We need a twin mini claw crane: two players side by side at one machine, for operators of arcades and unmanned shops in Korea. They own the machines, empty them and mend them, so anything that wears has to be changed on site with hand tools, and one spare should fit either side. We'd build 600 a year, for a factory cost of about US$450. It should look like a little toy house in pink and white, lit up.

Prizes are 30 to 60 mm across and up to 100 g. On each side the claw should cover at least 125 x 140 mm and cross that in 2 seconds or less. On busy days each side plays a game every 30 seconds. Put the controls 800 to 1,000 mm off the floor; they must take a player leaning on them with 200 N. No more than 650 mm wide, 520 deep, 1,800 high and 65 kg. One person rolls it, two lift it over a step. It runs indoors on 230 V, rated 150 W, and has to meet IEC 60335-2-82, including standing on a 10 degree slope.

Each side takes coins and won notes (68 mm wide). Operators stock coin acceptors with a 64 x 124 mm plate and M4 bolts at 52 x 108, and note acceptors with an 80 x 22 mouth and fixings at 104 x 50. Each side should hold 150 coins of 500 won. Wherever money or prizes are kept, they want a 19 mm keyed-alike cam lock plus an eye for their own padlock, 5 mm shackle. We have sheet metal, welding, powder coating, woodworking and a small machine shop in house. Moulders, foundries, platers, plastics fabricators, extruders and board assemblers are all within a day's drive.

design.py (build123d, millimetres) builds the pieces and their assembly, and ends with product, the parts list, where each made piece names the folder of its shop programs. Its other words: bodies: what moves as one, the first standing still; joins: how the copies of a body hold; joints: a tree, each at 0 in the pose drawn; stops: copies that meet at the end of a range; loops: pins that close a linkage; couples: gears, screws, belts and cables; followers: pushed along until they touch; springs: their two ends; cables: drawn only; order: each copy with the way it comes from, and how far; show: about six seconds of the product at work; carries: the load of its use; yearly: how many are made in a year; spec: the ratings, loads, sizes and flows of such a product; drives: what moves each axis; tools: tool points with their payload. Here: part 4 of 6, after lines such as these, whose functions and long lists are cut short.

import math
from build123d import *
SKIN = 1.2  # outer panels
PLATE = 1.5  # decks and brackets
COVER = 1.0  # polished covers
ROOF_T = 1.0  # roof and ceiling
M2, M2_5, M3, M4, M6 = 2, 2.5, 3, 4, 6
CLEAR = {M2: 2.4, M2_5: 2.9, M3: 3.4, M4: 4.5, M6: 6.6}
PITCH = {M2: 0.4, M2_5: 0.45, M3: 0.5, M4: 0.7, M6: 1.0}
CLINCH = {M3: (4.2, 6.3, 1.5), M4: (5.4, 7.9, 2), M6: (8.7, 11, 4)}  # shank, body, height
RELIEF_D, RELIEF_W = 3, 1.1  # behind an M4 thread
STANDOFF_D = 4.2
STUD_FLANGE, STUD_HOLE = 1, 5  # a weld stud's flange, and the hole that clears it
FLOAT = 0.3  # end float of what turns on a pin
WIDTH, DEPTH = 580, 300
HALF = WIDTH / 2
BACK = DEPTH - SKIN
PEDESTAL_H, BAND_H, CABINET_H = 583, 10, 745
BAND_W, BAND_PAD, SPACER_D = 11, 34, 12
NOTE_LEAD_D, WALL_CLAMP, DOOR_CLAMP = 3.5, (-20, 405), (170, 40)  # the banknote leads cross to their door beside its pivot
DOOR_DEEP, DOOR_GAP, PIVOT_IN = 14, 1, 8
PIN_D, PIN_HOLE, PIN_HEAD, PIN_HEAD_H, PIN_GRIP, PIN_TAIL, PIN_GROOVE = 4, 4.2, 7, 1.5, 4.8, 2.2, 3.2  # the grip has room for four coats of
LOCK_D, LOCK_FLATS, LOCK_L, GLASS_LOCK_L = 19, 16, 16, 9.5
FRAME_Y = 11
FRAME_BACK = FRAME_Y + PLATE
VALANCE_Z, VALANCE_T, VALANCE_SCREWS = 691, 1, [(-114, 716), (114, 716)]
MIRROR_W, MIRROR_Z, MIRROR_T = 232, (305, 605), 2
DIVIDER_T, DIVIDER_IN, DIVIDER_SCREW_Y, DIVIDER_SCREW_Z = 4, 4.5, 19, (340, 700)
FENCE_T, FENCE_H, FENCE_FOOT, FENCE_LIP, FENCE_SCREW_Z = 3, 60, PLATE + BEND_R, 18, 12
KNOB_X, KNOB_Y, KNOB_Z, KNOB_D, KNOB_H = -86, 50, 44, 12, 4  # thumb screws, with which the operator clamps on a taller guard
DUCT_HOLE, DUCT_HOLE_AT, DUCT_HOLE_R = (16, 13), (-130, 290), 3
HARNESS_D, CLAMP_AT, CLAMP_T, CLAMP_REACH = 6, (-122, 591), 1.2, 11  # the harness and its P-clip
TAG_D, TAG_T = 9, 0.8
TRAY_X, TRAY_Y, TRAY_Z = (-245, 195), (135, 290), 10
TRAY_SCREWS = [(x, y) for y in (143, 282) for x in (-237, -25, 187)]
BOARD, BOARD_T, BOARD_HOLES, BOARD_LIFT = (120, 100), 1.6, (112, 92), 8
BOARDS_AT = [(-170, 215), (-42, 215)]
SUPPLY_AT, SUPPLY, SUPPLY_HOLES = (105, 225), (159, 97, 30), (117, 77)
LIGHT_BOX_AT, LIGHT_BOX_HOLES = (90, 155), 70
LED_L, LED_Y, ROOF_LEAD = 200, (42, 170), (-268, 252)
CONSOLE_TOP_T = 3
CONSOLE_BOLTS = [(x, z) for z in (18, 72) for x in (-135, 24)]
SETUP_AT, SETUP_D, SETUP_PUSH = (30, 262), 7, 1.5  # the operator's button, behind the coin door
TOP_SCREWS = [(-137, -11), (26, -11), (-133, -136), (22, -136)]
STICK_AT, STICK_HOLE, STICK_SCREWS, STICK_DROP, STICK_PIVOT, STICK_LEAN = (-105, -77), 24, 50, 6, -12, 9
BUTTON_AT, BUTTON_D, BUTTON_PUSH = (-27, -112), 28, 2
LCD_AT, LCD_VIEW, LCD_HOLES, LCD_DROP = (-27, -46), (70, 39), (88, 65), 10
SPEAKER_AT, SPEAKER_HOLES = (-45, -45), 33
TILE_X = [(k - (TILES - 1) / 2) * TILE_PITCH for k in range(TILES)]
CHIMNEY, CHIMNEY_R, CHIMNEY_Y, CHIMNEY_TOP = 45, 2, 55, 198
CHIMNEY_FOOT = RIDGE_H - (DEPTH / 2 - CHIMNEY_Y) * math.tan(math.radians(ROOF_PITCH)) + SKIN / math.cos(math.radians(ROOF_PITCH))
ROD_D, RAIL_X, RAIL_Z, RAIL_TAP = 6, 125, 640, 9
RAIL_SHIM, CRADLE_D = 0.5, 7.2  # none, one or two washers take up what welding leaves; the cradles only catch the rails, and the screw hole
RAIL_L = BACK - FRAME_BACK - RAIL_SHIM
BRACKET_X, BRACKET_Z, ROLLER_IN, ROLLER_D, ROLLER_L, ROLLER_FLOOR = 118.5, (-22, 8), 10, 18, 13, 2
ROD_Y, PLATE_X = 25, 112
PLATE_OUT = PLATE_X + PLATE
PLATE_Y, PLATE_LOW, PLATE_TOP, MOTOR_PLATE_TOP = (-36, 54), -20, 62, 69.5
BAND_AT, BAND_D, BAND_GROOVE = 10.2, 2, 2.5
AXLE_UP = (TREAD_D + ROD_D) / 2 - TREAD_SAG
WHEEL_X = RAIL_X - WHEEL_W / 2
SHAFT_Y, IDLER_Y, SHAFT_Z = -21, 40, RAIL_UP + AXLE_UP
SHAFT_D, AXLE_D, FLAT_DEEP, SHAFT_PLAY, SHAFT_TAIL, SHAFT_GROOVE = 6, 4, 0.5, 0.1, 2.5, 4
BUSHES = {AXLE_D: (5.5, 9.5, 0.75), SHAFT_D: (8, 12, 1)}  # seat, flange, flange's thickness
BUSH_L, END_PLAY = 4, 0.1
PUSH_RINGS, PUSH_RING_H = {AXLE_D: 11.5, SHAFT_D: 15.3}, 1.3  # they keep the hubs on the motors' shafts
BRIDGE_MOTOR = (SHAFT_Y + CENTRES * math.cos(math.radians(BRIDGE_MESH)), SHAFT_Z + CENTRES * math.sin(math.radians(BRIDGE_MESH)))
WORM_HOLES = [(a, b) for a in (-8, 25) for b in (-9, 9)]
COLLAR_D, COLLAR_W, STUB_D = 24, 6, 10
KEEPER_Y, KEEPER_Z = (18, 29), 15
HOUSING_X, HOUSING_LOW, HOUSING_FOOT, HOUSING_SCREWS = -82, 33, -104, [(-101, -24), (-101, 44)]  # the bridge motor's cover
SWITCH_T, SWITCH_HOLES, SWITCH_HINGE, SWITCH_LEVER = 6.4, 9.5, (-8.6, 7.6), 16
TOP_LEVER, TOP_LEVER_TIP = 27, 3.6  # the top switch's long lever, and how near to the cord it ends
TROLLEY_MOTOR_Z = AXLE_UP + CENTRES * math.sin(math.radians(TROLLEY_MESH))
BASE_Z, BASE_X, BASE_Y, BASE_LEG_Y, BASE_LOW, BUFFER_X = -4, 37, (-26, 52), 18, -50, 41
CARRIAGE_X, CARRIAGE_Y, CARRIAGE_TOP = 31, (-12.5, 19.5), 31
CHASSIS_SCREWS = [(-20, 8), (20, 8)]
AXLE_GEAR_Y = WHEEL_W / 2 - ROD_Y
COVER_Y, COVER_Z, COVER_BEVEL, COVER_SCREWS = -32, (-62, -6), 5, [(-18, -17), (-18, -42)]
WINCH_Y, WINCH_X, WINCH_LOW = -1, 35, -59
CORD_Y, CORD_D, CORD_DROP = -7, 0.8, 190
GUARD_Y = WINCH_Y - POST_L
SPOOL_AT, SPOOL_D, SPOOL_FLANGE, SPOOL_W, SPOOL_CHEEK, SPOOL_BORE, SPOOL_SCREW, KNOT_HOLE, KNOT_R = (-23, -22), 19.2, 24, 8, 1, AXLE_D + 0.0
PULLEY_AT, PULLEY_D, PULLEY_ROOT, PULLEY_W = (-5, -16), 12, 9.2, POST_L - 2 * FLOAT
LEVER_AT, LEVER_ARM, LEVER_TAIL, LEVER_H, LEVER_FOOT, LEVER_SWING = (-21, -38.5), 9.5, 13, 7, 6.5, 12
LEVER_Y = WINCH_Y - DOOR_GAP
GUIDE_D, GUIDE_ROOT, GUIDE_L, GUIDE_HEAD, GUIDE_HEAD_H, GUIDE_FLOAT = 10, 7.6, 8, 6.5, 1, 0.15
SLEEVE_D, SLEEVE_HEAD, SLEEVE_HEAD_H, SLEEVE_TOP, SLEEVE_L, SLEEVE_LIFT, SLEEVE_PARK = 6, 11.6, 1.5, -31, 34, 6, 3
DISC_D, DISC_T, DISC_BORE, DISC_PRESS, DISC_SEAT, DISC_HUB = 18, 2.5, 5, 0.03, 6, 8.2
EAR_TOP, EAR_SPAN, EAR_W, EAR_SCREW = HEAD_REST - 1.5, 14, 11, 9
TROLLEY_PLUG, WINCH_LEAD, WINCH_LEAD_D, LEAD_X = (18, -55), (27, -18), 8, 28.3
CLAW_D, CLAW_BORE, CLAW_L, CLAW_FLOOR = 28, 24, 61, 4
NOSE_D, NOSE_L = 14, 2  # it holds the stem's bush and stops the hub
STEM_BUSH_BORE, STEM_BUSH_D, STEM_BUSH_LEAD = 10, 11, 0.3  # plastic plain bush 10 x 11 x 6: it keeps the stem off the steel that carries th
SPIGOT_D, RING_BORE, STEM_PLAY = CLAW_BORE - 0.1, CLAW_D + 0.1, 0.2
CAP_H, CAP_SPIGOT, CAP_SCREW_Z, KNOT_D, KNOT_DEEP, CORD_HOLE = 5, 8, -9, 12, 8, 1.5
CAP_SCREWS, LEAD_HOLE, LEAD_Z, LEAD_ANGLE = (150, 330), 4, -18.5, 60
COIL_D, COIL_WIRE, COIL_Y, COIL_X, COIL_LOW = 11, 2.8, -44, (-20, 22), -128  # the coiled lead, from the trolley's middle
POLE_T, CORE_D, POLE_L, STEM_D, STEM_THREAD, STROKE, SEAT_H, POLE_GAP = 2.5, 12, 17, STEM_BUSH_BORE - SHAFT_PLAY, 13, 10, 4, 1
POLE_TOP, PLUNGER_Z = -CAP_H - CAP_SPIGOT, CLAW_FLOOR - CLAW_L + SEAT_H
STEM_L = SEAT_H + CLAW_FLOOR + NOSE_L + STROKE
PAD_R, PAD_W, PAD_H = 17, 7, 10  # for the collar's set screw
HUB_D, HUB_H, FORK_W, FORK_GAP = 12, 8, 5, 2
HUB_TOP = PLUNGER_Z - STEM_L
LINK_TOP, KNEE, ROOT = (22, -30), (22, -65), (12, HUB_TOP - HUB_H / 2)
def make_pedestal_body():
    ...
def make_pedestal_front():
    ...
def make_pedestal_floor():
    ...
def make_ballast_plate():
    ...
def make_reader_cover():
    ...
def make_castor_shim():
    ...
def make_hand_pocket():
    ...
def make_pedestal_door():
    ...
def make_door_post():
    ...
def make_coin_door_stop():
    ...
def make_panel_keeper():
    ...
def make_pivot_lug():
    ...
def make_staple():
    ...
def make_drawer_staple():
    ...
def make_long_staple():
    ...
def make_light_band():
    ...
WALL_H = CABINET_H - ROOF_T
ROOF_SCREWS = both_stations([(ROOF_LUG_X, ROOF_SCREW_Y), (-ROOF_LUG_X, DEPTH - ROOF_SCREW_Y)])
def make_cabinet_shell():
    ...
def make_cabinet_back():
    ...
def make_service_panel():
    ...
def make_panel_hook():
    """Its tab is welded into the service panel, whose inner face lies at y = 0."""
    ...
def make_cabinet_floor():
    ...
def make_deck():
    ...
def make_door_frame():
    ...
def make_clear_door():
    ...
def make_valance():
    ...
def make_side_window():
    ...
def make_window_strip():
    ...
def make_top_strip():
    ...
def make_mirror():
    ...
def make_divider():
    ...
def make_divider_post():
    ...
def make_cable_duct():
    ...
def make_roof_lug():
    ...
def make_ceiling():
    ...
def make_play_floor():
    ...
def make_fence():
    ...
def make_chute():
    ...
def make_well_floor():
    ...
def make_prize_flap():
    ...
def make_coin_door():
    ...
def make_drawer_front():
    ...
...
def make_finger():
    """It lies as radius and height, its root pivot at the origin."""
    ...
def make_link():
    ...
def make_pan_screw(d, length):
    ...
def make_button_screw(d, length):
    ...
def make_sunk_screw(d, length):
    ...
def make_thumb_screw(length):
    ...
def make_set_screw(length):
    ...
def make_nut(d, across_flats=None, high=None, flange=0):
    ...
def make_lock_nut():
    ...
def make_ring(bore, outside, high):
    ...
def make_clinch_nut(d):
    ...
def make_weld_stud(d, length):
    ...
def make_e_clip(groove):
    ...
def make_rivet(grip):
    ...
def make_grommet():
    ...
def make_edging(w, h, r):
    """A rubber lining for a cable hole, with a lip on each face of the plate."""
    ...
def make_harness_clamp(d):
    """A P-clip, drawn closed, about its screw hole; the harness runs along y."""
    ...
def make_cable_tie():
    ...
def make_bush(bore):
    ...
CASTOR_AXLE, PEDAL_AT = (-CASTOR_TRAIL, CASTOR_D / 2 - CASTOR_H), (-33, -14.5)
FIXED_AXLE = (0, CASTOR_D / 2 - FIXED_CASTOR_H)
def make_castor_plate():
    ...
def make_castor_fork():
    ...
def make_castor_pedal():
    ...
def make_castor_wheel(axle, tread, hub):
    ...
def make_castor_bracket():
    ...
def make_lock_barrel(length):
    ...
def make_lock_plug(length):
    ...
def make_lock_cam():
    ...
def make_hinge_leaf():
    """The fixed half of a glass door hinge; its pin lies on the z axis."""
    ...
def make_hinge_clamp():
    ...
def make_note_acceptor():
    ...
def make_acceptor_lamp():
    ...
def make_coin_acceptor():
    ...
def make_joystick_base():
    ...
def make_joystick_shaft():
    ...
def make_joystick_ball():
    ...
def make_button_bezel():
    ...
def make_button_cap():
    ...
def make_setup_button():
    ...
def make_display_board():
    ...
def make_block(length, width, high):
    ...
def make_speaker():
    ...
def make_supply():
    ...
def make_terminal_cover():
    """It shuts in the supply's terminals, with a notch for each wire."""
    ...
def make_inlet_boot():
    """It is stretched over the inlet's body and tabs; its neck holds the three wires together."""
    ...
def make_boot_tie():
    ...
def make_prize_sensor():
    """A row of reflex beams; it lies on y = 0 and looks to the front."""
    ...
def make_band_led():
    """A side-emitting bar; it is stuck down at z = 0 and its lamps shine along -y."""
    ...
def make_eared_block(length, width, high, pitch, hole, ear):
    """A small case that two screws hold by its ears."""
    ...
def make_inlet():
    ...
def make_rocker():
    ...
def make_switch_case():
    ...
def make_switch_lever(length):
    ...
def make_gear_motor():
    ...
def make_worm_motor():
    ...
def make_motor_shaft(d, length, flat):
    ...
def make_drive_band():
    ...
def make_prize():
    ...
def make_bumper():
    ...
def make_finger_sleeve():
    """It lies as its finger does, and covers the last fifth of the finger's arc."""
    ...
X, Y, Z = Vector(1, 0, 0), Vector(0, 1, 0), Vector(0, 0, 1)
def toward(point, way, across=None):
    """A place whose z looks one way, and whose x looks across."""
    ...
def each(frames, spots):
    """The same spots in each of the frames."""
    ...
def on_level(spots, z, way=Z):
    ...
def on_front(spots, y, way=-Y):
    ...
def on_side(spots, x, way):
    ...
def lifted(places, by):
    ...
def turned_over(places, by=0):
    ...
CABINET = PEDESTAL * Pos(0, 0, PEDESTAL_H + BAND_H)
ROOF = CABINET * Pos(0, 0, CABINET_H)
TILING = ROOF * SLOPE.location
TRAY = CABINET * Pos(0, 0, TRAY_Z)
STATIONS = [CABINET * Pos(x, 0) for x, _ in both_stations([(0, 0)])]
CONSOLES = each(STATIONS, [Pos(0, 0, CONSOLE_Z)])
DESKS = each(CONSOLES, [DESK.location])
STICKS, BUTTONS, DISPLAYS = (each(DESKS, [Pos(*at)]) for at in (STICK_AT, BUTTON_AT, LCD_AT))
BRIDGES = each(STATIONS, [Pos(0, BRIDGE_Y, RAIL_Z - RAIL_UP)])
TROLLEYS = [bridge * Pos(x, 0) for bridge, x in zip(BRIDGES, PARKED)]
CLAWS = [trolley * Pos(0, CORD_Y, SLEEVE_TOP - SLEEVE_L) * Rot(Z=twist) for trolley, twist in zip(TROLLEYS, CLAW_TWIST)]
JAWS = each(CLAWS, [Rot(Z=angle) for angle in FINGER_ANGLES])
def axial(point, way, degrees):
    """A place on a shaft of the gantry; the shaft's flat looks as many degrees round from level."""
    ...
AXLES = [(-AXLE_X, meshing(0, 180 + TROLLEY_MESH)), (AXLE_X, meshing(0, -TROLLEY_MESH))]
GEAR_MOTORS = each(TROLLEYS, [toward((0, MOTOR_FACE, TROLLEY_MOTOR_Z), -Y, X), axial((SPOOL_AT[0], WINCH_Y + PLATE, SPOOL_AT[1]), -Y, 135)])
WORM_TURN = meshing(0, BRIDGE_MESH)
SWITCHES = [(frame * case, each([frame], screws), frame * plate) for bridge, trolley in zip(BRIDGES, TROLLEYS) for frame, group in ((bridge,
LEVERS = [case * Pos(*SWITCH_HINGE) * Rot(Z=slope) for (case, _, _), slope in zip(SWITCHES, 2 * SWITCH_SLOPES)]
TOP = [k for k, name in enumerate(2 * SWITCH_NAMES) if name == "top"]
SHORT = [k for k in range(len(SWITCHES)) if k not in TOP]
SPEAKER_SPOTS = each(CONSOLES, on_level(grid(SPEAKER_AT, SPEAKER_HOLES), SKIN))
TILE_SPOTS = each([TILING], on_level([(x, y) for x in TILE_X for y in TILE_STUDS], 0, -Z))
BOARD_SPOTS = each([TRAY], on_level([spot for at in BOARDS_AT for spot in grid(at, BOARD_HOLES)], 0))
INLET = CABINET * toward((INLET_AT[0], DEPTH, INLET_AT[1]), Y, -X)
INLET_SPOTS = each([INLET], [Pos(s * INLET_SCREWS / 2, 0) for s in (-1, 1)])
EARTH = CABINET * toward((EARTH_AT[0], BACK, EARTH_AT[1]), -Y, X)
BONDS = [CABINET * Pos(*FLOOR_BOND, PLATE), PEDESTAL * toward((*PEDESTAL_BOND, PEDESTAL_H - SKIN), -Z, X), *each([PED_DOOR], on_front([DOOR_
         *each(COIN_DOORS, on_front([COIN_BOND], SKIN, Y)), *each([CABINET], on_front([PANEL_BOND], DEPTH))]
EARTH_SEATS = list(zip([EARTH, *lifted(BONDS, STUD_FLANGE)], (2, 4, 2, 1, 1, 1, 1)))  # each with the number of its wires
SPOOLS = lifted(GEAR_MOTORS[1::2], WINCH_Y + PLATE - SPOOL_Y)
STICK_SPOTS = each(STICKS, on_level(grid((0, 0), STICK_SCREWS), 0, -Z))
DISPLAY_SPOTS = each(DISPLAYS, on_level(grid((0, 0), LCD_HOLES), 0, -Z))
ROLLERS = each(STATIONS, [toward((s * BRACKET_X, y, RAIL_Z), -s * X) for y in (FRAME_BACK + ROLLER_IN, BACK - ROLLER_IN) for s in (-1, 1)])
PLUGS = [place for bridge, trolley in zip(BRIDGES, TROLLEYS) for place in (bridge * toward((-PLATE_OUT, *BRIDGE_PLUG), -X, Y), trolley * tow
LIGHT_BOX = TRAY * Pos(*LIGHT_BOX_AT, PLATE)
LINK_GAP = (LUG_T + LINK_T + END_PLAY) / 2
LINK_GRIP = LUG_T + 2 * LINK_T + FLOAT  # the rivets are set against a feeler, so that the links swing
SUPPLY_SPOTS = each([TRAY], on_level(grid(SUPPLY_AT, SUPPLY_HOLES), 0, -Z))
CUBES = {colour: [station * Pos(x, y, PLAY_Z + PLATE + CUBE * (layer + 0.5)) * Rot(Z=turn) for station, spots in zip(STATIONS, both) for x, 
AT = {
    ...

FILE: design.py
    "Mains inlet": [INLET], "Mains rocker": [INLET], "Inlet boot": turned_over([INLET], -3), "Boot tie": turned_over([INLET], -3),
    "Inlet screw": lifted(INLET_SPOTS, 3), "Inlet nut": turned_over(INLET_SPOTS, -SKIN),
    "Earth stud": lifted([EARTH], -SKIN), "Bonding stud": BONDS,
    "Earth tag": [seat * Pos(0, 0, k * TAG_T) for seat, wires in EARTH_SEATS for k in range(wires)], "Earth nut": [seat * Pos(0, 0, wires * TAG_T) for seat, wires in EARTH_SEATS],
    "Tray standoff": each([CABINET], on_level(TRAY_SCREWS, 0)), "Electrics tray": [TRAY], "Tray screw": each([TRAY], on_level(TRAY_SCREWS, PLATE)),
    "Board standoff": BOARD_SPOTS, "Controller board": [TRAY * Pos(*at, BOARD_LIFT) for at in BOARDS_AT], "Board screw": lifted(BOARD_SPOTS, BOARD_LIFT + BOARD_T),
    "Power supply": [TRAY * Pos(*SUPPLY_AT, PLATE)], "Terminal cover": [TRAY * Pos(*SUPPLY_AT, PLATE)], "Supply washer": SUPPLY_SPOTS, "Supply screw": lifted(SUPPLY_SPOTS, 0.5),
    "Light controller": [LIGHT_BOX], "Light controller screw": [LIGHT_BOX * Pos(s * LIGHT_BOX_HOLES / 2, 0, 2) for s in (-1, 1)],
    "Ceiling": [CABINET * Pos(0, 0, WALL_H)],

    "Console wall": CONSOLES, "Console base": CONSOLES, "Console rim": lifted(DESKS, -2 * PLATE), "Console panel": lifted(DESKS, -PLATE), "Console top": DESKS,
    "Console nut": each(CONSOLES, on_front(CONSOLE_BOLTS, SKIN, Y)), "Console bolt": each(CONSOLES, on_front(CONSOLE_BOLTS, -SKIN)),
    "Console screw": each(DESKS, on_level(TOP_SCREWS, CONSOLE_TOP_T)),
    "Joystick standoff": STICK_SPOTS, "Joystick screw": lifted(STICK_SPOTS, STICK_DROP + PLATE),
    "Joystick base": STICKS, "Joystick shaft": STICKS, "Joystick ball": STICKS, "Dust washer": lifted(STICKS, CONSOLE_TOP_T),
    "Button bezel": BUTTONS, "Button cap": BUTTONS, "Button nut": turned_over(BUTTONS, -PLATE),
    "Display standoff": DISPLAY_SPOTS, "Display screw": lifted(DISPLAY_SPOTS, LCD_DROP + 1.6), "Display board": lifted(DISPLAYS, -LCD_DROP), "Display screen": lifted(DISPLAYS, -LCD_DROP),
    "Speaker stud": SPEAKER_SPOTS, "Speaker nut": lifted(SPEAKER_SPOTS, 3), "Speaker": each(CONSOLES, [Pos(*SPEAKER_AT, SKIN + 1)]),

    "Roof slope": [ROOF], "Fascia": [ROOF, ROOF * Pos(0, DEPTH) * Rot(Z=180)], "Gable": [ROOF * Pos(-HALF, 0), ROOF * Pos(ROOF_INSIDE, 0)],
    "Gable diffuser": [ROOF * Pos(-ROOF_INSIDE, 0), ROOF * Pos(ROOF_INSIDE - MIRROR_T, 0)],
    "Roof nut": each([ROOF], on_level(ROOF_SCREWS, ROOF_T)), "Roof screw": each([CABINET], on_level(ROOF_SCREWS, WALL_H - PLATE, -Z)),
    "Pink tile": [TILING * Pos(x, 0) for x in TILE_X[::2]], "White tile": [TILING * Pos(x, 0) for x in TILE_X[1::2]],
    "Tile stud": TILE_SPOTS, "Tile nut": lifted(TILE_SPOTS, ROOF_T),
    "Chimney": [ROOF * Pos(x, CHIMNEY_Y, CHIMNEY_FOOT) for x in TILE_X[1::4]], "Chimney hood": [ROOF * Pos(x, CHIMNEY_Y, CHIMNEY_TOP) for x in TILE_X[1::4]],

    "Rail": each(STATIONS, [toward((s * RAIL_X, FRAME_BACK + RAIL_L / 2, RAIL_Z), Y) for s in (-1, 1)]),
    "Rail screw": each(STATIONS, [spot for y, way in ((FRAME_Y, -Y), (DEPTH, Y)) for spot in on_front([(-RAIL_X, RAIL_Z), (RAIL_X, RAIL_Z)], y, way)]),
    "Rail shim": each(STATIONS, on_front([(-RAIL_X, RAIL_Z), (RAIL_X, RAIL_Z)], BACK)),
    "Stop roller": ROLLERS, "Roller screw": lifted(ROLLERS, ROLLER_FLOOR),
    "Motor plate": BRIDGES, "End plate": BRIDGES, "Motor cover": BRIDGES, "Motor cover screw": each(BRIDGES, on_level(HOUSING_SCREWS, MOTOR_PLATE_TOP + COVER)),
    "Trolley rod": each(BRIDGES, [toward((0, s * ROD_Y, 0), X) for s in (-1, 1)]),
    "Rod nut": each(BRIDGES, [spot for s in (-1, 1) for spot in on_side([(-ROD_Y, 0), (ROD_Y, 0)], s * PLATE_OUT, s * X)]),
    "Left rail keeper": BRIDGES, "Right rail keeper": BRIDGES,
    "Keeper screw": each(BRIDGES, [spot for s in (-1, 1) for spot in on_side([(y, KEEPER_Z) for y in KEEPER_Y], s * PLATE_X, -s * X)]),
    "Shaft bush": each(BRIDGES, [axial((s * PLATE_X, SHAFT_Y, SHAFT_Z), -s * X, 0) for s in (-1, 1)]),
    "Drive shaft": each(BRIDGES, [axial((0, SHAFT_Y, SHAFT_Z), X, 0)]),
    "Shaft collar": each(BRIDGES, [axial((PLATE_X - BUSHES[SHAFT_D][2] - END_PLAY, SHAFT_Y, SHAFT_Z), -X, 180)]),
    "Collar screw": each(BRIDGES, [toward((PLATE_X - BUSHES[SHAFT_D][2] - END_PLAY - COLLAR_W / 2, SHAFT_Y - (SHAFT_D - SHAFT_PLAY) / 2 - 8, SHAFT_Z), -Y)]),
    "Bridge wheel": each(BRIDGES, [axial((s * WHEEL_X, SHAFT_Y, SHAFT_Z), s * X, 0) for s in (-1, 1)]),
    "Bridge idler": each(BRIDGES, [axial((s * WHEEL_X, IDLER_Y, SHAFT_Z), s * X, 0) for s in (-1, 1)]),
    "Idler stub": each(BRIDGES, [axial((s * PLATE_OUT, IDLER_Y, SHAFT_Z), s * X, 0) for s in (-1, 1)]),
    "Stub screw": each(BRIDGES, [axial((s * PLATE_X, IDLER_Y, SHAFT_Z), -s * X, 0) for s in (-1, 1)]),
    "Shaft clip": each(BRIDGES, [axial((start, SHAFT_Y, SHAFT_Z), way * X, 0) for start, way in SHAFT_GROOVES]),
    "Idler clip": each(BRIDGES, [axial((s * (PLATE_OUT + STUB_GROOVE), IDLER_Y, SHAFT_Z), s * X, 180) for s in (-1, 1)]),
    "Drive band": each(BRIDGES, [toward((s * (WHEEL_X + BAND_AT), (SHAFT_Y + IDLER_Y) / 2, SHAFT_Z), X, Y) for s in (-1, 1)]),
    "Bridge gear": each(BRIDGES, [axial((-WHEEL_X, SHAFT_Y, SHAFT_Z), X, 0), axial((-WHEEL_X, *BRIDGE_MOTOR), X, WORM_TURN)]),
    "Bridge gear ring": each(BRIDGES, [axial((-WHEEL_X, *BRIDGE_MOTOR), -X, 0)]),
    "Bridge motor": each(BRIDGES, [axial((-PLATE_X, *BRIDGE_MOTOR), -X, 0)]), "Bridge motor shaft": each(BRIDGES, [axial((-PLATE_X, *BRIDGE_MOTOR), -X, WORM_TURN)]),
    "Bridge motor screw": each(BRIDGES, on_side([(BRIDGE_MOTOR[0] + a, BRIDGE_MOTOR[1] + b) for a, b in WORM_HOLES], -PLATE_OUT, -X)),
    "Limit switch": [SWITCHES[k][0] for k in SHORT], "Switch lever": [LEVERS[k] for k in SHORT], "Switch screw": [screw for k in SHORT for screw in SWITCHES[k][1]],
    "Top switch": [SWITCHES[k][0] for k in TOP], "Top switch lever": [LEVERS[k] for k in TOP], "Top switch screw": [screw for k in TOP for screw in SWITCHES[k][1]],
    "Switch plate": [plate for _, _, plate in SWITCHES],
    "Harness socket": PLUGS, "Socket screw": each(PLUGS, [Pos(s * PLUG_HOLES / 2, 0, 2.5) for s in (-1, 1)]),

    "Trolley base": TROLLEYS, "Carriage": TROLLEYS, "Winch plate": TROLLEYS, "Trolley cover": TROLLEYS,
    "Chassis screw": each(TROLLEYS, on_level(CHASSIS_SCREWS, BASE_Z + PLATE)),
    "Cover screw": each(TROLLEYS, [spot for s in (-1, 1) for spot in on_side(COVER_SCREWS, s * (BASE_X + COVER), s * X)]),
    "Axle bush": each(TROLLEYS, [axial((x, y, AXLE_UP), way, 0) for x, _ in AXLES for y, way in zip(CARRIAGE_Y, (-Y, Y))]),
    "Trolley axle": each(TROLLEYS, [axial((x, 0, AXLE_UP), Y, turn) for x, turn in AXLES]),
    "Trolley wheel": each(TROLLEYS, [axial((x, -s * AXLE_GEAR_Y, AXLE_UP), s * Y, turn) for x, turn in AXLES for s in (-1, 1)]),
    "Axle clip": each(TROLLEYS, [axial((x, start, AXLE_UP), way * Y, turn) for x, turn in AXLES for start, way in AXLE_GROOVES]),
    "Trolley gear": each(TROLLEYS, [*[axial((x, AXLE_GEAR_Y, AXLE_UP), Y, turn) for x, turn in AXLES], axial((0, AXLE_GEAR_Y, TROLLEY_MOTOR_Z), Y, 0)]),
    "Hub ring": each(TROLLEYS, on_front([(0, TROLLEY_MOTOR_Z)], AXLE_GEAR_Y)),
    "Gear motor": GEAR_MOTORS, "Gear motor shaft": GEAR_MOTORS, "Motor screw": each(GEAR_MOTORS, on_level(motor_screws((0, 0)), PLATE)),
    "Spool": SPOOLS, "Spool screw": each(SPOOLS, [toward((AXLE_D / 2 - FLAT_DEEP + SPOOL_SCREW, 0, SPOOL_W / 2), X)]),
    "Winch post": each(TROLLEYS, on_front(POSTS, WINCH_Y)), "Post screw": each(TROLLEYS, on_front(POSTS, WINCH_Y + PLATE, Y) + on_front(POSTS, GUARD_Y - COVER)),
    "Cord pulley": each(TROLLEYS, on_front([PULLEY_AT], WINCH_Y - FLOAT)), "Cord guard": each(TROLLEYS, [Pos(0, GUARD_Y)]),
    "Slack lever": each(TROLLEYS, [Pos(LEVER_AT[0], LEVER_Y, LEVER_AT[1])]),
    "Guide post": each(TROLLEYS, on_front([GUIDE_AT], LEVER_Y - PLATE)), "Cord guide": each(TROLLEYS, on_front([GUIDE_AT], LEVER_Y - PLATE - GUIDE_FLOAT)),
    "Guide screw": each(TROLLEYS, on_front([GUIDE_AT], LEVER_Y, Y)),
    "Sleeve bracket": lifted(TROLLEYS, EAR_TOP), "Bracket screw": each(TROLLEYS, on_front([(EAR_SCREW, EAR_TOP - EAR_SPAN / 2)], WINCH_Y - SKIN)),
    "Stop sleeve": each(TROLLEYS, [Pos(0, CORD_Y, SLEEVE_TOP)]), "Stop disc": each(TROLLEYS, [Pos(0, CORD_Y, SLEEVE_TOP - SLEEVE_L)]),
    "Sleeve spring": each(TROLLEYS, [Pos(0, CORD_Y, SLEEVE_TOP - SLEEVE_L + DISC_T)]),

    "Claw housing": each(CLAWS, [Rot(Z=LEAD_ANGLE)]), "Claw cap": CLAWS, "Link collar": CLAWS, "Pole piece": lifted(CLAWS, POLE_TOP),

    "Claw coil": lifted(CLAWS, CLAW_FLOOR - CLAW_L), "Plunger seat": lifted(CLAWS, CLAW_FLOOR - CLAW_L), "Plunger": lifted(CLAWS, PLUNGER_Z), "Stem bush": lifted(CLAWS, -CLAW_L - NOSE_L),
    "Lead sleeve": each(CLAWS, [radial(LEAD_ANGLE, LEAD_Z, CLAW_BORE / 2).location]), "Lead tie": each(TROLLEYS, [toward((LEAD_X, WINCH_Y + PLATE + 0.7, WINCH_LEAD[1]), Y, Z)]),
    "Cap screw": each(CLAWS, [radial(angle, CAP_SCREW_Z, CLAW_D / 2).location for angle in CAP_SCREWS]),
    "Collar set screw": each(CLAWS, [radial(*RING_SCREW, PAD_R).location]),
    "Finger hub": lifted(CLAWS, ROOT[1]), "Hub nut": turned_over(CLAWS, HUB_TOP - HUB_H),
    "Finger": each(JAWS, on_front([ROOT], 0)), "Finger sleeve": each(JAWS, on_front([ROOT], 0)),
    "Link": each(JAWS, [spot for s in (-1, 1) for spot in on_front([(KNEE[0], (KNEE[1] + LINK_TOP[1]) / 2)], s * LINK_GAP)]),
    "Link rivet": each(JAWS, on_front([LINK_TOP, KNEE], -LINK_GRIP / 2)), "Root rivet": each(JAWS, on_front([ROOT], -FORK_W / 2)),
}

# The nuts behind the sheets, each with its screw and what that passes through
AT.update({nut: turned_over(AT[screw], -through) for nut, screw, through in (
    ("Deck nut", "Floor screw", 2 * PLATE), ("Valance nut", "Valance screw", VALANCE_T + PLATE), ("Divider nut", "Divider screw", DIVIDER_T + PLATE), ("Fence nut", "Fence screw", FENCE_T + PLATE),
    ("Tray nut", "Light controller screw", 2 + PLATE), ("Rim nut", "Console screw", CONSOLE_TOP_T + 2 * PLATE), ("Roller nut", "Roller screw", ROLLER_FLOOR + PLATE),
    ("Motor cover nut", "Motor cover screw", COVER + PLATE), ("Keeper nut", "Keeper screw", 2 * PLATE), ("Cover nut", "Cover screw", COVER + PLATE),
    ("Bracket nut", "Bracket screw", SKIN + PLATE), ("Chassis nut", "Chassis screw", 3 * PLATE), ("Socket nut", "Socket screw", 2.5 + PLATE))})


def copies(name, piece):
    return [place * piece for place in AT[name]]


if __name__ == "__main__":
    prize = make_prize()
    assembly = Compound(children=[
        *copies("Pedestal body", make_pedestal_body()),  # Pedestal body
        *copies("Pedestal front", make_pedestal_front()),  # Pedestal front
        *copies("Pedestal floor", make_pedestal_floor()),  # Pedestal floor
        *copies("Hand pocket", make_hand_pocket()),  # Hand pocket
        *copies("Door post", make_door_post()),  # Door post
        *copies("Long staple", make_long_staple()),  # Long staple
        *copies("Ballast plate", make_ballast_plate()),  # Ballast plate
        *copies("Reader cover", make_reader_cover()),  # Reader cover
        *copies("Roof slope", make_roof_slope()),  # Roof slope
        *copies("Fascia", make_fascia()),  # Fascia
        *copies("Gable", make_gable()),  # Gable
        *copies("Console panel", make_console_panel()),  # Console panel
        *copies("Pedestal door", make_pedestal_door()),  # Pedestal door
        *copies("Pivot lug", make_pivot_lug()),  # Pivot lug
        *copies("Staple", make_staple()),  # Staple
        *copies("Drawer staple", make_drawer_staple()),  # Drawer staple
        *copies("Cabinet shell", make_cabinet_shell()),  # Cabinet shell
        *copies("Cabinet back", make_cabinet_back()),  # Cabinet back
        *copies("Cabinet floor", make_cabinet_floor()),  # Cabinet floor
        *copies("Deck", make_deck()),  # Deck
        *copies("Door frame", make_door_frame()),  # Door frame
        *copies("Chute", make_chute()),  # Chute
        *copies("Well floor", make_well_floor()),  # Well floor
        *copies("Drawer sleeve", make_drawer_sleeve()),  # Drawer sleeve
        *copies("Drawer lid", make_drawer_lid()),  # Drawer lid
        *copies("Coin door stop", make_coin_door_stop()),  # Coin door stop
        *copies("Left rail bracket", make_left_rail_bracket()),  # Left rail bracket
        *copies("Right rail bracket", make_right_rail_bracket()),  # Right rail bracket
        *copies("Divider post", make_divider_post()),  # Divider post
        *copies("Cable duct", make_cable_duct()),  # Cable duct
        *copies("Roof lug", make_roof_lug()),  # Roof lug
        *copies("Window strip", make_window_strip()),  # Window strip
        *copies("Top strip", make_top_strip()),  # Top strip
        *copies("Prize flap", make_prize_flap()),  # Prize flap
        *copies("Play floor", make_play_floor()),  # Play floor
        *copies("Coin door", make_coin_door()),  # Coin door
        *copies("Drawer front", make_drawer_front()),  # Drawer front
        *copies("Drawer box", make_drawer_box()),  # Drawer box
        *copies("Service panel", make_service_panel()),  # Service panel
        *copies("Panel hook", make_panel_hook()),  # Panel hook
        *copies("Panel keeper", make_panel_keeper()),  # Panel keeper
        *copies("Ceiling", make_ceiling()),  # Ceiling
        *copies("Console wall", make_console_wall()),  # Console wall
        *copies("Console base", make_console_base()),  # Console base
        *copies("Console rim", make_console_rim()),  # Console rim
        *copies("Console rib", make_console_rib()),  # Console rib
        *copies("Chimney hood", make_chimney_hood()),  # Chimney hood
        *copies("Side window", make_side_window()),  # Side window
        *copies("Divider", make_divider()),  # Divider
        *copies("Fence", make_fence()),  # Fence
        *copies("Clear door", make_clear_door()),  # Clear door
        *copies("Console top", make_console_top()),  # Console top
        *copies("Light band", make_light_band()),  # Light band
        *copies("Gable diffuser", make_gable_diffuser()),  # Gable diffuser
        *copies("Motor plate", make_motor_plate()),  # Motor plate
        *copies("End plate", make_end_plate()),  # End plate
        *copies("Motor cover", make_motor_cover()),  # Motor cover
        *copies("Left rail keeper", make_left_rail_keeper()),  # Left rail keeper
        *copies("Right rail keeper", make_right_rail_keeper()),  # Right rail keeper
        *copies("Trolley base", make_trolley_base()),  # Trolley base
        *copies("Carriage", make_carriage()),  # Carriage
        *copies("Winch plate", make_winch_plate()),  # Winch plate
        *copies("Trolley cover", make_trolley_cover()),  # Trolley cover
        *copies("Slack lever", make_slack_lever()),  # Slack lever
        *copies("Cord guard", make_cord_guard()),  # Cord guard
        *copies("Sleeve bracket", make_sleeve_bracket()),  # Sleeve bracket
        *copies("Link collar", make_link_collar()),  # Link collar
        *copies("Finger hub", make_finger_hub()),  # Finger hub
        *copies("Finger", make_finger()),  # Finger
        *copies("Link", make_link()),  # Link
        *copies("Rail", make_rail()),  # Rail
        *copies("Trolley rod", make_trolley_rod()),  # Trolley rod
        *copies("Claw housing", make_claw_housing()),  # Claw housing
        *copies("Claw cap", make_claw_cap()),  # Claw cap
        *copies("Plunger", make_plunger()),  # Plunger
        *copies("Drive shaft", make_drive_shaft()),  # Drive shaft
        *copies("Trolley axle", make_trolley_axle()),  # Trolley axle
        *copies("Idler stub", make_idler_stub()),  # Idler stub
        *copies("Pivot pin", make_pivot_pin()),  # Pivot pin
        *copies("Lever pin", make_lever_pin()),  # Lever pin
        *copies("Winch post", make_winch_post()),  # Winch post
        *copies("Guide post", make_guide_post()),  # Guide post
        *copies("Pole piece", make_pole_piece()),  # Pole piece
        *copies("Stop roller", make_stop_roller()),  # Stop roller
        *copies("Shaft collar", make_shaft_collar()),  # Shaft collar
        *copies("Bridge wheel", make_bridge_wheel()),  # Bridge wheel
        *copies("Bridge idler", make_bridge_idler()),  # Bridge idler
        *copies("Trolley wheel", make_trolley_wheel()),  # Trolley wheel
        *copies("Bridge gear", make_bridge_gear()),  # Bridge gear
        *copies("Trolley gear", make_trolley_gear()),  # Trolley gear
        *copies("Spool", make_spool()),  # Spool
        *copies("Cord pulley", make_cord_pulley()),  # Cord pulley
        *copies("Cord guide", make_cord_guide()),  # Cord guide
        *copies("Stop sleeve", make_stop_sleeve()),  # Stop sleeve
        *copies("Stop disc", make_stop_disc()),  # Stop disc
        *copies("Mirror", make_mirror()),  # Mirror
        *copies("Valance", make_valance()),  # Valance
        *copies("Chimney", make_chimney()),  # Chimney
        *copies("Electrics tray", make_electrics_tray()),  # Electrics tray
        *copies("Castor shim", make_castor_shim()),  # Castor shim
        *copies("Switch plate", make_switch_plate()),  # Switch plate
        *copies("Controller board", make_controller_board()),  # Controller board
        *copies("Sleeve spring", make_sleeve_spring()),  # Sleeve spring
        *copies("Pedestal lug", make_pivot_lug()),  # Pedestal lug
        *copies("Coin staple", make_staple()),  # Coin staple
        *copies("Coin door staple", make_staple()),  # Coin door staple
        *copies("Panel staple", make_staple()),  # Panel staple
        *copies("Pink tile", make_tile()),  # Pink tile
        *copies("White tile", make_tile()),  # White tile
        *copies("Castor screw", make_button_screw(M6, 10)),  # Castor screw
        *copies("Ballast screw", make_button_screw(M6, 10)),  # Ballast screw
        *copies("Section bolt", make_button_screw(M6, 18)),  # Section bolt
        *copies("Acceptor bolt", make_button_screw(M4, 12)),  # Acceptor bolt
        *copies("Service screw", make_pan_screw(M4, 6)),  # Service screw
        *copies("Roof screw", make_pan_screw(M4, 6)),  # Roof screw
        *copies("Console bolt", make_button_screw(M4, 6)),  # Console bolt
        *copies("Divider screw", make_pan_screw(M3, 8)),  # Divider screw
        *copies("Fence screw", make_pan_screw(M3, 6)),  # Fence screw
        *copies("Chassis screw", make_pan_screw(M3, 6)),  # Chassis screw
        *copies("Tray screw", make_pan_screw(M3, 6)),  # Tray screw
        *copies("Board screw", make_pan_screw(M3, 6)),  # Board screw
        *copies("Joystick screw", make_pan_screw(M3, 6)),  # Joystick screw
        *copies("Guide screw", make_pan_screw(M3, 6)),  # Guide screw
        *copies("Inlet screw", make_sunk_screw(M3, 8)),  # Inlet screw
        *copies("Floor screw", make_pan_screw(M3, 5)),  # Floor screw
        *copies("Roller screw", make_pan_screw(M3, 5)),  # Roller screw
        *copies("Light controller screw", make_pan_screw(M3, 5)),  # Light controller screw
        *copies("Cap screw", make_pan_screw(M3, 5)),  # Cap screw
        *copies("Keeper screw", make_pan_screw(M3, 5)),  # Keeper screw
        *copies("Bracket screw", make_pan_screw(M3, 5)),  # Bracket screw
        *copies("Post screw", make_pan_screw(M3, 5)),  # Post screw
        *copies("Supply screw", make_pan_screw(M3, 4)),  # Supply screw
        *copies("Console screw", make_button_screw(M3, 8)),  # Console screw
        *copies("Rail screw", make_button_screw(M3, 8)),  # Rail screw
        *copies("Valance screw", make_button_screw(M3, 4)),  # Valance screw
        *copies("Motor cover screw", make_button_screw(M3, 4)),  # Motor cover screw
        *copies("Cover screw", make_button_screw(M3, 4)),  # Cover screw
        *copies("Hinge screw", make_button_screw(M3, 8)),  # Hinge screw
        *copies("Stub screw", make_button_screw(M3, 6)),  # Stub screw
        *copies("Bridge motor screw", make_button_screw(M3, 6)),  # Bridge motor screw
        *copies("Display screw", make_pan_screw(M2_5, 5)),  # Display screw
        *copies("Motor screw", make_pan_screw(M2_5, 5)),  # Motor screw
        *copies("Switch screw", make_pan_screw(M2, 10)),  # Switch screw
        *copies("Top switch screw", make_pan_screw(M2, 12)),  # Top switch screw
        *copies("Socket screw", make_pan_screw(M2, 6)),  # Socket screw
        *copies("Collar screw", make_set_screw(8)),  # Collar screw
        *copies("Spool screw", make_set_screw(SPOOL_SCREW)),  # Spool screw
        *copies("Collar set screw", make_set_screw(3)),  # Collar set screw
        *copies("Castor nut", make_clinch_nut(M6)),  # Castor nut
        *copies("Section nut", make_clinch_nut(M6)),  # Section nut
        *copies("Service nut", make_clinch_nut(M4)),  # Service nut
        *copies("Console nut", make_clinch_nut(M4)),  # Console nut
        *copies("Roof nut", make_clinch_nut(M4)),  # Roof nut
        *copies("Acceptor stud nut", make_nut(M3)),  # Acceptor stud nut
        *copies("Window nut", make_nut(M3)),  # Window nut
        *copies("Mirror nut", make_nut(M3)),  # Mirror nut
        *copies("Inlet nut", make_nut(M3)),  # Inlet nut
        *copies("Speaker nut", make_nut(M3)),  # Speaker nut
        *copies("Sensor nut", make_nut(M3)),  # Sensor nut
        *copies("Reader nut", make_nut(M3)),  # Reader nut
        *copies("Acceptor nut", make_nut(M4)),  # Acceptor nut
        *copies("Hub nut", make_nut(M4)),  # Hub nut
        *copies("Earth nut", make_lock_nut()),  # Earth nut
        *copies("Rod nut", make_lock_nut()),  # Rod nut
        *copies("Clamp nut", make_lock_nut()),  # Clamp nut
        *copies("Note clamp nut", make_lock_nut()),  # Note clamp nut
        *copies("Socket nut", make_nut(M2)),  # Socket nut
        *copies("Supply washer", make_ring(3.2, 7, 0.5)),  # Supply washer
        *copies("Rail shim", make_ring(3.2, 7, RAIL_SHIM)),  # Rail shim
        *copies("Deck nut", make_clinch_nut(M3)),  # Deck nut
        *copies("Valance nut", make_clinch_nut(M3)),  # Valance nut
        *copies("Divider nut", make_clinch_nut(M3)),  # Divider nut
        *copies("Fence nut", make_clinch_nut(M3)),  # Fence nut
        *copies("Tray nut", make_clinch_nut(M3)),  # Tray nut
        *copies("Rim nut", make_clinch_nut(M3)),  # Rim nut
        *copies("Roller nut", make_clinch_nut(M3)),  # Roller nut
        *copies("Motor cover nut", make_clinch_nut(M3)),  # Motor cover nut
        *copies("Keeper nut", make_clinch_nut(M3)),  # Keeper nut
        *copies("Cover nut", make_clinch_nut(M3)),  # Cover nut
        *copies("Bracket nut", make_clinch_nut(M3)),  # Bracket nut
        *copies("Chassis nut", make_clinch_nut(M3)),  # Chassis nut
        *copies("Bonding stud", make_weld_stud(M4, 10)),  # Bonding stud
        *copies("Clamp stud", make_weld_stud(M4, 10)),  # Clamp stud
        *copies("Note clamp stud", make_weld_stud(M4, 10)),  # Note clamp stud
        *copies("Band spacer", make_ring(6.4, SPACER_D, BAND_H)),  # Band spacer
        *copies("Harness clamp", make_harness_clamp(HARNESS_D)),  # Harness clamp
        *copies("Note lead clamp", make_harness_clamp(2 * NOTE_LEAD_D + 0.2)),  # Note lead clamp
        *copies("Lead tie", make_cable_tie()),  # Lead tie
        *copies("Lead sleeve", make_ring(COIL_WIRE, LEAD_HOLE, 5)),  # Lead sleeve
        *copies("Finger sleeve", make_finger_sleeve()),  # Finger sleeve
        *copies("Plunger seat", make_ring(STEM_BUSH_BORE + STEM_PLAY, CORE_D, SEAT_H)),  # Plunger seat
        *copies("Stem bush", make_ring(STEM_BUSH_BORE, STEM_BUSH_D, CLAW_FLOOR + NOSE_L)),  # Stem bush
        *copies("Hub ring", make_ring(AXLE_D, PUSH_RINGS[AXLE_D], PUSH_RING_H)),  # Hub ring
        *copies("Bridge gear ring", make_ring(SHAFT_D, PUSH_RINGS[SHAFT_D], PUSH_RING_H)),  # Bridge gear ring
        *copies("Setup button", make_setup_button()),  # Setup button
        *copies("Setup plunger", make_ring(0, 4, 8)),  # Setup plunger
        *copies("Setup nut", make_nut(SETUP_D, 10, 2)),  # Setup nut
        *copies("Tile nut", make_nut(M3, 5.5, 4, 8)),  # Tile nut
        *copies("Fence knob", make_thumb_screw(8)),  # Fence knob
        *copies("Fence knob nut", make_ring(M3, KNOB_D, KNOB_H)),  # Fence knob nut
        *copies("Acceptor stud", make_ring(0, M3, 10)),  # Acceptor stud
        *copies("Window stud", make_ring(0, M3, 12)),  # Window stud
        *copies("Mirror stud", make_ring(0, M3, 8)),  # Mirror stud
        *copies("Sensor stud", make_ring(0, M3, 8)),  # Sensor stud
        *copies("Reader stud", make_ring(0, M3, 8)),  # Reader stud
        *copies("Speaker stud", make_weld_stud(M3, 8)),  # Speaker stud
        *copies("Tile stud", make_weld_stud(M3, 8)),  # Tile stud
        *copies("Earth stud", make_ring(0, M4, 10)),  # Earth stud
        *copies("Earth tag", make_ring(4.3, TAG_D, TAG_T)),  # Earth tag
        *copies("Tray standoff", make_ring(M3, STANDOFF_D, TRAY_Z)),  # Tray standoff
        *copies("Board standoff", make_ring(M3, STANDOFF_D, BOARD_LIFT)),  # Board standoff
        *copies("Joystick standoff", make_ring(M3, STANDOFF_D, STICK_DROP)),  # Joystick standoff
        *copies("Display standoff", make_ring(M2_5, STANDOFF_D, LCD_DROP)),  # Display standoff
        *copies("Pin clip", make_e_clip(PIN_GROOVE)),  # Pin clip
        *copies("Axle clip", make_e_clip(PIN_GROOVE)),  # Axle clip
        *copies("Shaft clip", make_e_clip(SHAFT_GROOVE)),  # Shaft clip
        *copies("Idler clip", make_e_clip(SHAFT_GROOVE)),  # Idler clip
        *copies("Thrust washer", make_ring(4.3, 7, DOOR_GAP)),  # Thrust washer
        *copies("Link rivet", make_rivet(LINK_GRIP)),  # Link rivet
        *copies("Root rivet", make_rivet(FORK_W)),  # Root rivet
        *copies("Grommet", make_grommet()),  # Grommet
        *copies("Deck edging", make_edging(*DUCT_HOLE, DUCT_HOLE_R)),  # Deck edging
        *copies("Winch grommet", make_edging(WINCH_LEAD_D, WINCH_LEAD_D, WINCH_LEAD_D / 2)),  # Winch grommet
        *copies("Door bumper", make_bumper()),  # Door bumper
        *copies("Shaft bush", make_bush(SHAFT_D)),  # Shaft bush
        *copies("Axle bush", make_bush(AXLE_D)),  # Axle bush
        *copies("Castor plate", make_castor_plate()),  # Castor plate
        *copies("Castor fork", make_castor_fork()),  # Castor fork
        *copies("Castor wheel", make_castor_wheel(CASTOR_AXLE, 20, 25)),  # Castor wheel
        *copies("Castor pedal", make_castor_pedal()),  # Castor pedal
        *copies("Rear castor bracket", make_castor_bracket()),  # Rear castor bracket
        *copies("Rear castor wheel", make_castor_wheel(FIXED_AXLE, 18, 22)),  # Rear castor wheel
        *copies("Lock barrel", make_lock_barrel(LOCK_L)),  # Lock barrel
        *copies("Lock plug", make_lock_plug(LOCK_L)),  # Lock plug
        *copies("Lock nut", make_nut(LOCK_D, 22, 3)),  # Lock nut
        *copies("Door lock barrel", make_lock_barrel(GLASS_LOCK_L)),  # Door lock barrel
        *copies("Door lock plug", make_lock_plug(GLASS_LOCK_L)),  # Door lock plug
        *copies("Door lock nut", make_nut(LOCK_D, 22, 3)),  # Door lock nut
        *copies("Hinge leaf", make_hinge_leaf()),  # Hinge leaf
        *copies("Hinge clamp", make_hinge_clamp()),  # Hinge clamp
        *copies("Banknote acceptor", make_note_acceptor()),  # Banknote acceptor
        *copies("Coin acceptor", make_coin_acceptor()),  # Coin acceptor
        *copies("Acceptor lamp", make_acceptor_lamp()),  # Acceptor lamp
        *copies("Joystick base", make_joystick_base()),  # Joystick base
        *copies("Joystick shaft", make_joystick_shaft()),  # Joystick shaft
        *copies("Joystick ball", make_joystick_ball()),  # Joystick ball
        *copies("Dust washer", make_ring(15, 44, 1)),  # Dust washer
        *copies("Button bezel", make_button_bezel()),  # Button bezel
        *copies("Button cap", make_button_cap()),  # Button cap
        *copies("Button nut", make_nut(BUTTON_D, 34, 6)),  # Button nut
        *copies("Display board", make_display_board()),  # Display board
        *copies("Display screen", make_block(72, 40, 7.4)),  # Display screen
        *copies("Speaker", make_speaker()),  # Speaker
        *copies("Prize sensor", make_prize_sensor()),  # Prize sensor
        *copies("Power supply", make_supply()),  # Power supply
        *copies("Terminal cover", make_terminal_cover()),  # Terminal cover
        *copies("Light controller", make_eared_block(58, 30, 20, LIGHT_BOX_HOLES, CLEAR[M3], 2)),  # Light controller
        *copies("LED bar", make_block(LED_L, 8, 3)),  # LED bar
        *copies("Band LED bar", make_band_led()),  # Band LED bar
        *copies("Mains inlet", make_inlet()),  # Mains inlet
        *copies("Mains rocker", make_rocker()),  # Mains rocker
        *copies("Inlet boot", make_inlet_boot()),  # Inlet boot
        *copies("Boot tie", make_boot_tie()),  # Boot tie
        *copies("Harness socket", make_eared_block(14, 9, 9, PLUG_HOLES, CLEAR[M2], 2.5)),  # Harness socket
        *copies("Limit switch", make_switch_case()),  # Limit switch
        *copies("Switch lever", make_switch_lever(SWITCH_LEVER)),  # Switch lever
        *copies("Top switch", make_switch_case()),  # Top switch
        *copies("Top switch lever", make_switch_lever(TOP_LEVER)),  # Top switch lever
        *copies("Bridge motor", make_worm_motor()),  # Bridge motor
        *copies("Bridge motor shaft", make_motor_shaft(SHAFT_D, 14, 11)),  # Bridge motor shaft
        *copies("Gear motor", make_gear_motor()),  # Gear motor
        *copies("Gear motor shaft", make_motor_shaft(AXLE_D, 12, 8)),  # Gear motor shaft
        *copies("Drive band", make_drive_band()),  # Drive band
        *copies("Claw coil", make_ring(CORE_D + 0.3, CLAW_BORE - 0.3, CLAW_L - CLAW_FLOOR + POLE_TOP - POLE_T)),  # Claw coil
        *copies("Lock cam", make_lock_cam()),  # Lock cam
        *copies("Cam screw", make_pan_screw(M4, 4)),  # Cam screw
        *[place * prize for place in CUBES["Blue"]],  # Blue prize
        *[place * prize for place in CUBES["Orange"]],  # Orange prize
        *[place * prize for place in CUBES["Purple"]],  # Purple prize
        *[place * prize for place in CUBES["Black"]],  # Black prize
        *[place * prize for place in CUBES["Red"]],  # Red prize
        *[place * prize for place in CUBES["Yellow"]],  # Yellow prize
        *[place * prize for place in CUBES["Green"]],  # Green prize
        *[place * prize for place in CUBES["White"]],  # White prize
        *[place * prize for place in CUBES["Pink"]],  # Pink prize
    ])


# ---------------------------------------------------------------- the product

PINK, WHITE = "#d98a9c paint", "#eef0ee paint"
PINK_STEEL, WHITE_STEEL = ({"material": "steel DC01", "finish": colour} for colour in (PINK, WHITE))
CLEAR_ACRYLIC, OPAL_ACRYLIC = ({"material": "acrylic", "finish": look} for look in ("clear", "#fff4dc plastic"))
POLISHED = {"material": "stainless steel 304", "finish": "stainless steel"}
CHROMED, NICKELLED = ({"material": "free-cutting steel 11SMnPb30", "finish": plating} for plating in ("chrome", "nickel"))
GALVANISED = {"material": "galvanised steel DX51D", "finish": "zinc steel"}
MIRRORED = {"material": "acrylic", "finish": "chrome"}  # the sheet is bought with its back silvered
ACETAL = {"material": "acetal (POM)", "finish": "white plastic"}
BRASS = {"material": "brass C360", "finish": "brass"}
PRIZE_COLOURS = {"Blue": "#58b4e6", "Orange": "#f08a3c", "Purple": "#7a35c8", "Black": "#202028", "Red": "#f02838", "Yellow": "#f8c818", "Green": "#48b838", "White": "#e8e8f4", "Pink": "#f4a0dc"}
CASTOR = "braked swivel castor, 50 mm rubber wheel, 70 high, holes 48 x 48, 40 kg"
FIXED_CASTOR = "rigid castor, 50 mm rubber wheel, 69 high, slots 38 to 48, 40 kg"
SETUP = "panel push button 7 mm, momentary, 0.5 A"
LOCK = "cam lock 19 x 16, 2 keys, keyed alike"
DOOR_LOCK = "cam lock for glass doors 19 x 9.5, 2 keys, keyed alike"
HINGE = "clamp hinge for 5 mm glass doors, 35 high, tapped M3 from behind"
COINS = "comparing coin acceptor, 12 V 0.6 W, zinc plate 64 x 124"
JOYSTICK = "four-way arcade joystick, sprung, with four microswitches, lit 12 V"
BUTTON = "domed arcade push button 62 mm, momentary, 3 A, lit 12 V"
DISPLAY = "blue backlit graphic LCD 12864 with ST7920, 5 V 0.4 W"
MAINS = "mains inlet IEC 60320 C14 with rocker switch and 2 A fuse, 250 V"
POWER = "enclosed power supply 12 V 150 W, 12.5 A, 159 x 97 x 30, with terminal cover"
SWITCH = "lever microswitch KW11, 20 x 10 x 6.4, 5 A"
LONG_SWITCH = "microswitch KW11 with 27 mm lever, 20 x 10 x 6.4, 5 A"
WORM_MOTOR = "DC worm gear motor JGY-370, 12 V 0.3 A, 100 rpm, 0.18 N m"
GEAR_MOTOR = "DC planetary gear motor PG22, 84 to 1, 12 V 0.45 A, 90 rpm, 0.25 N m"


def made(folder, stuff, *threads):
    return {"folder": folder, **stuff, **({"threads": list(threads)} if threads else {})}


def unit(name, material, finish, grams, *tapped, **more):
    return {"bought": name, "material": material, "finish": finish, "grams": grams, **({"threads": list(tapped)} if tapped else {}), **more}


def thread(d, start, end, male=False, pitch=None, at=(0, 0)):
    return {"male": male, "d": d, "pitch": pitch or PITCH[d], "from": [*at, start], "to": [*at, end]}


WELD_STUD = unit("weld stud M4 x 10, ISO 13918 PT, steel 4.8, copper plated", "mild steel", "copper", 1, thread(M4, STUD_FLANGE, 10, male=True))
HARD_NUT = unit("self-clinching nut M3, hardened for stainless sheet", "stainless steel", "stainless steel", 0.33, thread(M3, -0.9, CLINCH[M3][2]))

# Screws and plain nuts on the gantries and claws, and the cams' screws, go in with medium thread locker.
PIECES = {
    "Pedestal body": made("pedestal_body", PINK_STEEL),
    "Pedestal front": made("pedestal_front", PINK_STEEL),
    "Pedestal floor": made("pedestal_floor", PINK_STEEL),
    "Hand pocket": made("hand_pocket", PINK_STEEL),
    "Door post": made("door_post", PINK_STEEL),
    "Long staple": made("long_staple", PINK_STEEL),
    "Ballast plate": made("ballast_plate", {"material": "mild steel S235", "finish": PINK}),
    "Reader cover": made("reader_cover", PINK_STEEL),
    "Roof slope": made("roof_slope", PINK_STEEL),
    "Fascia": made("fascia", PINK_STEEL),
    "Gable": made("gable", PINK_STEEL),
    "Console panel": made("console_panel", PINK_STEEL),
    "Pedestal door": made("pedestal_door", WHITE_STEEL),
    "Pivot lug": made("pivot_lug", WHITE_STEEL),
    "Staple": made("staple", WHITE_STEEL),
    "Drawer staple": made("drawer_staple", WHITE_STEEL),
    "Cabinet shell": made("cabinet_shell", WHITE_STEEL),
    "Cabinet back": made("cabinet_back", WHITE_STEEL),
    "Cabinet floor": made("cabinet_floor", WHITE_STEEL),
    "Deck": made("deck", WHITE_STEEL),
    "Door frame": made("door_frame", WHITE_STEEL),
    "Chute": made("chute", WHITE_STEEL),
    "Well floor": made("well_floor", WHITE_STEEL),
    "Drawer sleeve": made("drawer_sleeve", WHITE_STEEL),
    "Drawer lid": made("drawer_lid", WHITE_STEEL),
    "Coin door stop": made("coin_door_stop", WHITE_STEEL),
    "Left rail bracket": made("left_rail_bracket", WHITE_STEEL),
    "Right rail bracket": made("right_rail_bracket", WHITE_STEEL),
    "Divider post": made("divider_post", WHITE_STEEL),
    "Cable duct": made("cable_duct", WHITE_STEEL),
    "Roof lug": made("roof_lug", WHITE_STEEL),
    "Window strip": made("window_strip", WHITE_STEEL),
    "Top strip": made("top_strip", WHITE_STEEL),
    "Prize flap": made("prize_flap", WHITE_STEEL),
    "Play floor": made("play_floor", WHITE_STEEL),
    "Coin door": made("coin_door", WHITE_STEEL),
    "Drawer front": made("drawer_front", WHITE_STEEL),
    "Drawer box": made("drawer_box", WHITE_STEEL),
    "Service panel": made("service_panel", WHITE_STEEL),
    "Panel hook": made("panel_hook", WHITE_STEEL),
    "Panel keeper": made("panel_keeper", WHITE_STEEL),
    "Ceiling": made("ceiling", WHITE_STEEL),
    "Console wall": made("console_wall", WHITE_STEEL),
    "Console base": made("console_base", WHITE_STEEL),
    "Console rim": made("console_rim", WHITE_STEEL),
    "Console rib": made("console_rib", WHITE_STEEL),
    "Chimney hood": made("chimney_hood", WHITE_STEEL),
    "Side window": made("side_window", CLEAR_ACRYLIC),
    "Divider": made("divider", CLEAR_ACRYLIC),
    "Fence": made("fence", CLEAR_ACRYLIC),
    "Clear door": made("clear_door", CLEAR_ACRYLIC),
    "Console top": made("console_top", CLEAR_ACRYLIC),
    "Light band": made("light_band", OPAL_ACRYLIC),
    "Gable diffuser": made("gable_diffuser", OPAL_ACRYLIC),
    "Motor plate": made("motor_plate", POLISHED),
    "End plate": made("end_plate", POLISHED),
    "Motor cover": made("motor_cover", POLISHED),
    "Left rail keeper": made("left_rail_keeper", POLISHED),
    "Right rail keeper": made("right_rail_keeper", POLISHED),
    "Trolley base": made("trolley_base", POLISHED),
    "Carriage": made("carriage", POLISHED),
    "Winch plate": made("winch_plate", POLISHED),
    "Trolley cover": made("trolley_cover", POLISHED),
    "Slack lever": made("slack_lever", POLISHED),
    "Cord guard": made("cord_guard", POLISHED),
    "Sleeve bracket": made("sleeve_bracket", POLISHED),
    "Link collar": made("link_collar", POLISHED),
    "Finger hub": made("finger_hub", POLISHED, thread(M4, -HUB_H / 2, HUB_H / 2)),
    "Finger": made("finger", POLISHED),
    "Link": made("link", POLISHED),
    "Rail": made("rail", CHROMED),
    "Trolley rod": made("trolley_rod", CHROMED),
    "Claw housing": made("claw_housing", CHROMED),
    "Claw cap": made("claw_cap", CHROMED),
    "Plunger": made("plunger", CHROMED, thread(M4, -STEM_L - STEM_THREAD, -STEM_L - RELIEF_W, male=True)),
    "Drive shaft": made("drive_shaft", NICKELLED),
    "Trolley axle": made("trolley_axle", NICKELLED),
    "Idler stub": made("idler_stub", NICKELLED),
    "Pivot pin": made("pivot_pin", NICKELLED),
    "Lever pin": made("lever_pin", NICKELLED),
    "Winch post": made("winch_post", NICKELLED),
    "Guide post": made("guide_post", NICKELLED),
    "Pole piece": made("pole_piece", NICKELLED),
    "Stop roller": made("stop_roller", ACETAL),
    "Shaft collar": made("shaft_collar", ACETAL),
    "Bridge wheel": made("bridge_wheel", ACETAL),
    "Bridge idler": made("bridge_idler", ACETAL),
    "Trolley wheel": made("trolley_wheel", ACETAL),
    "Bridge gear": made("bridge_gear", ACETAL),
    "Trolley gear": made("trolley_gear", ACETAL),
    "Spool": made("spool", {"material": "aluminium 6061-T6", "finish": "aluminium"}),
    "Cord pulley": made("cord_pulley", ACETAL),
    "Cord guide": made("cord_guide", BRASS),
    "Stop sleeve": made("stop_sleeve", BRASS),
    "Stop disc": made("stop_disc", BRASS),
    "Mirror": made("mirror", MIRRORED),
    "Valance": made("valance", {"material": "PET", "finish": "#e6c3e0 plastic"}),
    "Chimney": made("chimney", {"material": "mild steel S235", "finish": WHITE}),
    "Electrics tray": made("electrics_tray", GALVANISED),
    "Castor shim": made("castor_shim", GALVANISED),
    "Switch plate": made("switch_plate", GALVANISED),
    "Controller board": made("controller_board", {"material": "FR4", "finish": "green"}),
    "Sleeve spring": made("sleeve_spring", {"material": "stainless steel 304", "finish": "stainless steel"}),
    "Pedestal lug": made("pivot_lug", PINK_STEEL),
    "Coin staple": made("staple", WHITE_STEEL),
    "Coin door staple": made("staple", WHITE_STEEL),
    "Panel staple": made("staple", WHITE_STEEL),
    "Pink tile": made("tile", PINK_STEEL),
    "White tile": made("tile", WHITE_STEEL),
    "Castor screw": {"bought": "ISO7380 M6x10", "finish": "stainless steel"},
    "Ballast screw": {"bought": "ISO7380 M6x10", "finish": "stainless steel"},
    "Section bolt": {"bought": "ISO7380 M6x18", "finish": "stainless steel"},
    "Acceptor bolt": {"bought": "ISO7380 M4x12", "finish": "stainless steel"},
    "Service screw": {"bought": "ISO7045 M4x6"},
    "Roof screw": {"bought": "ISO7045 M4x6"},
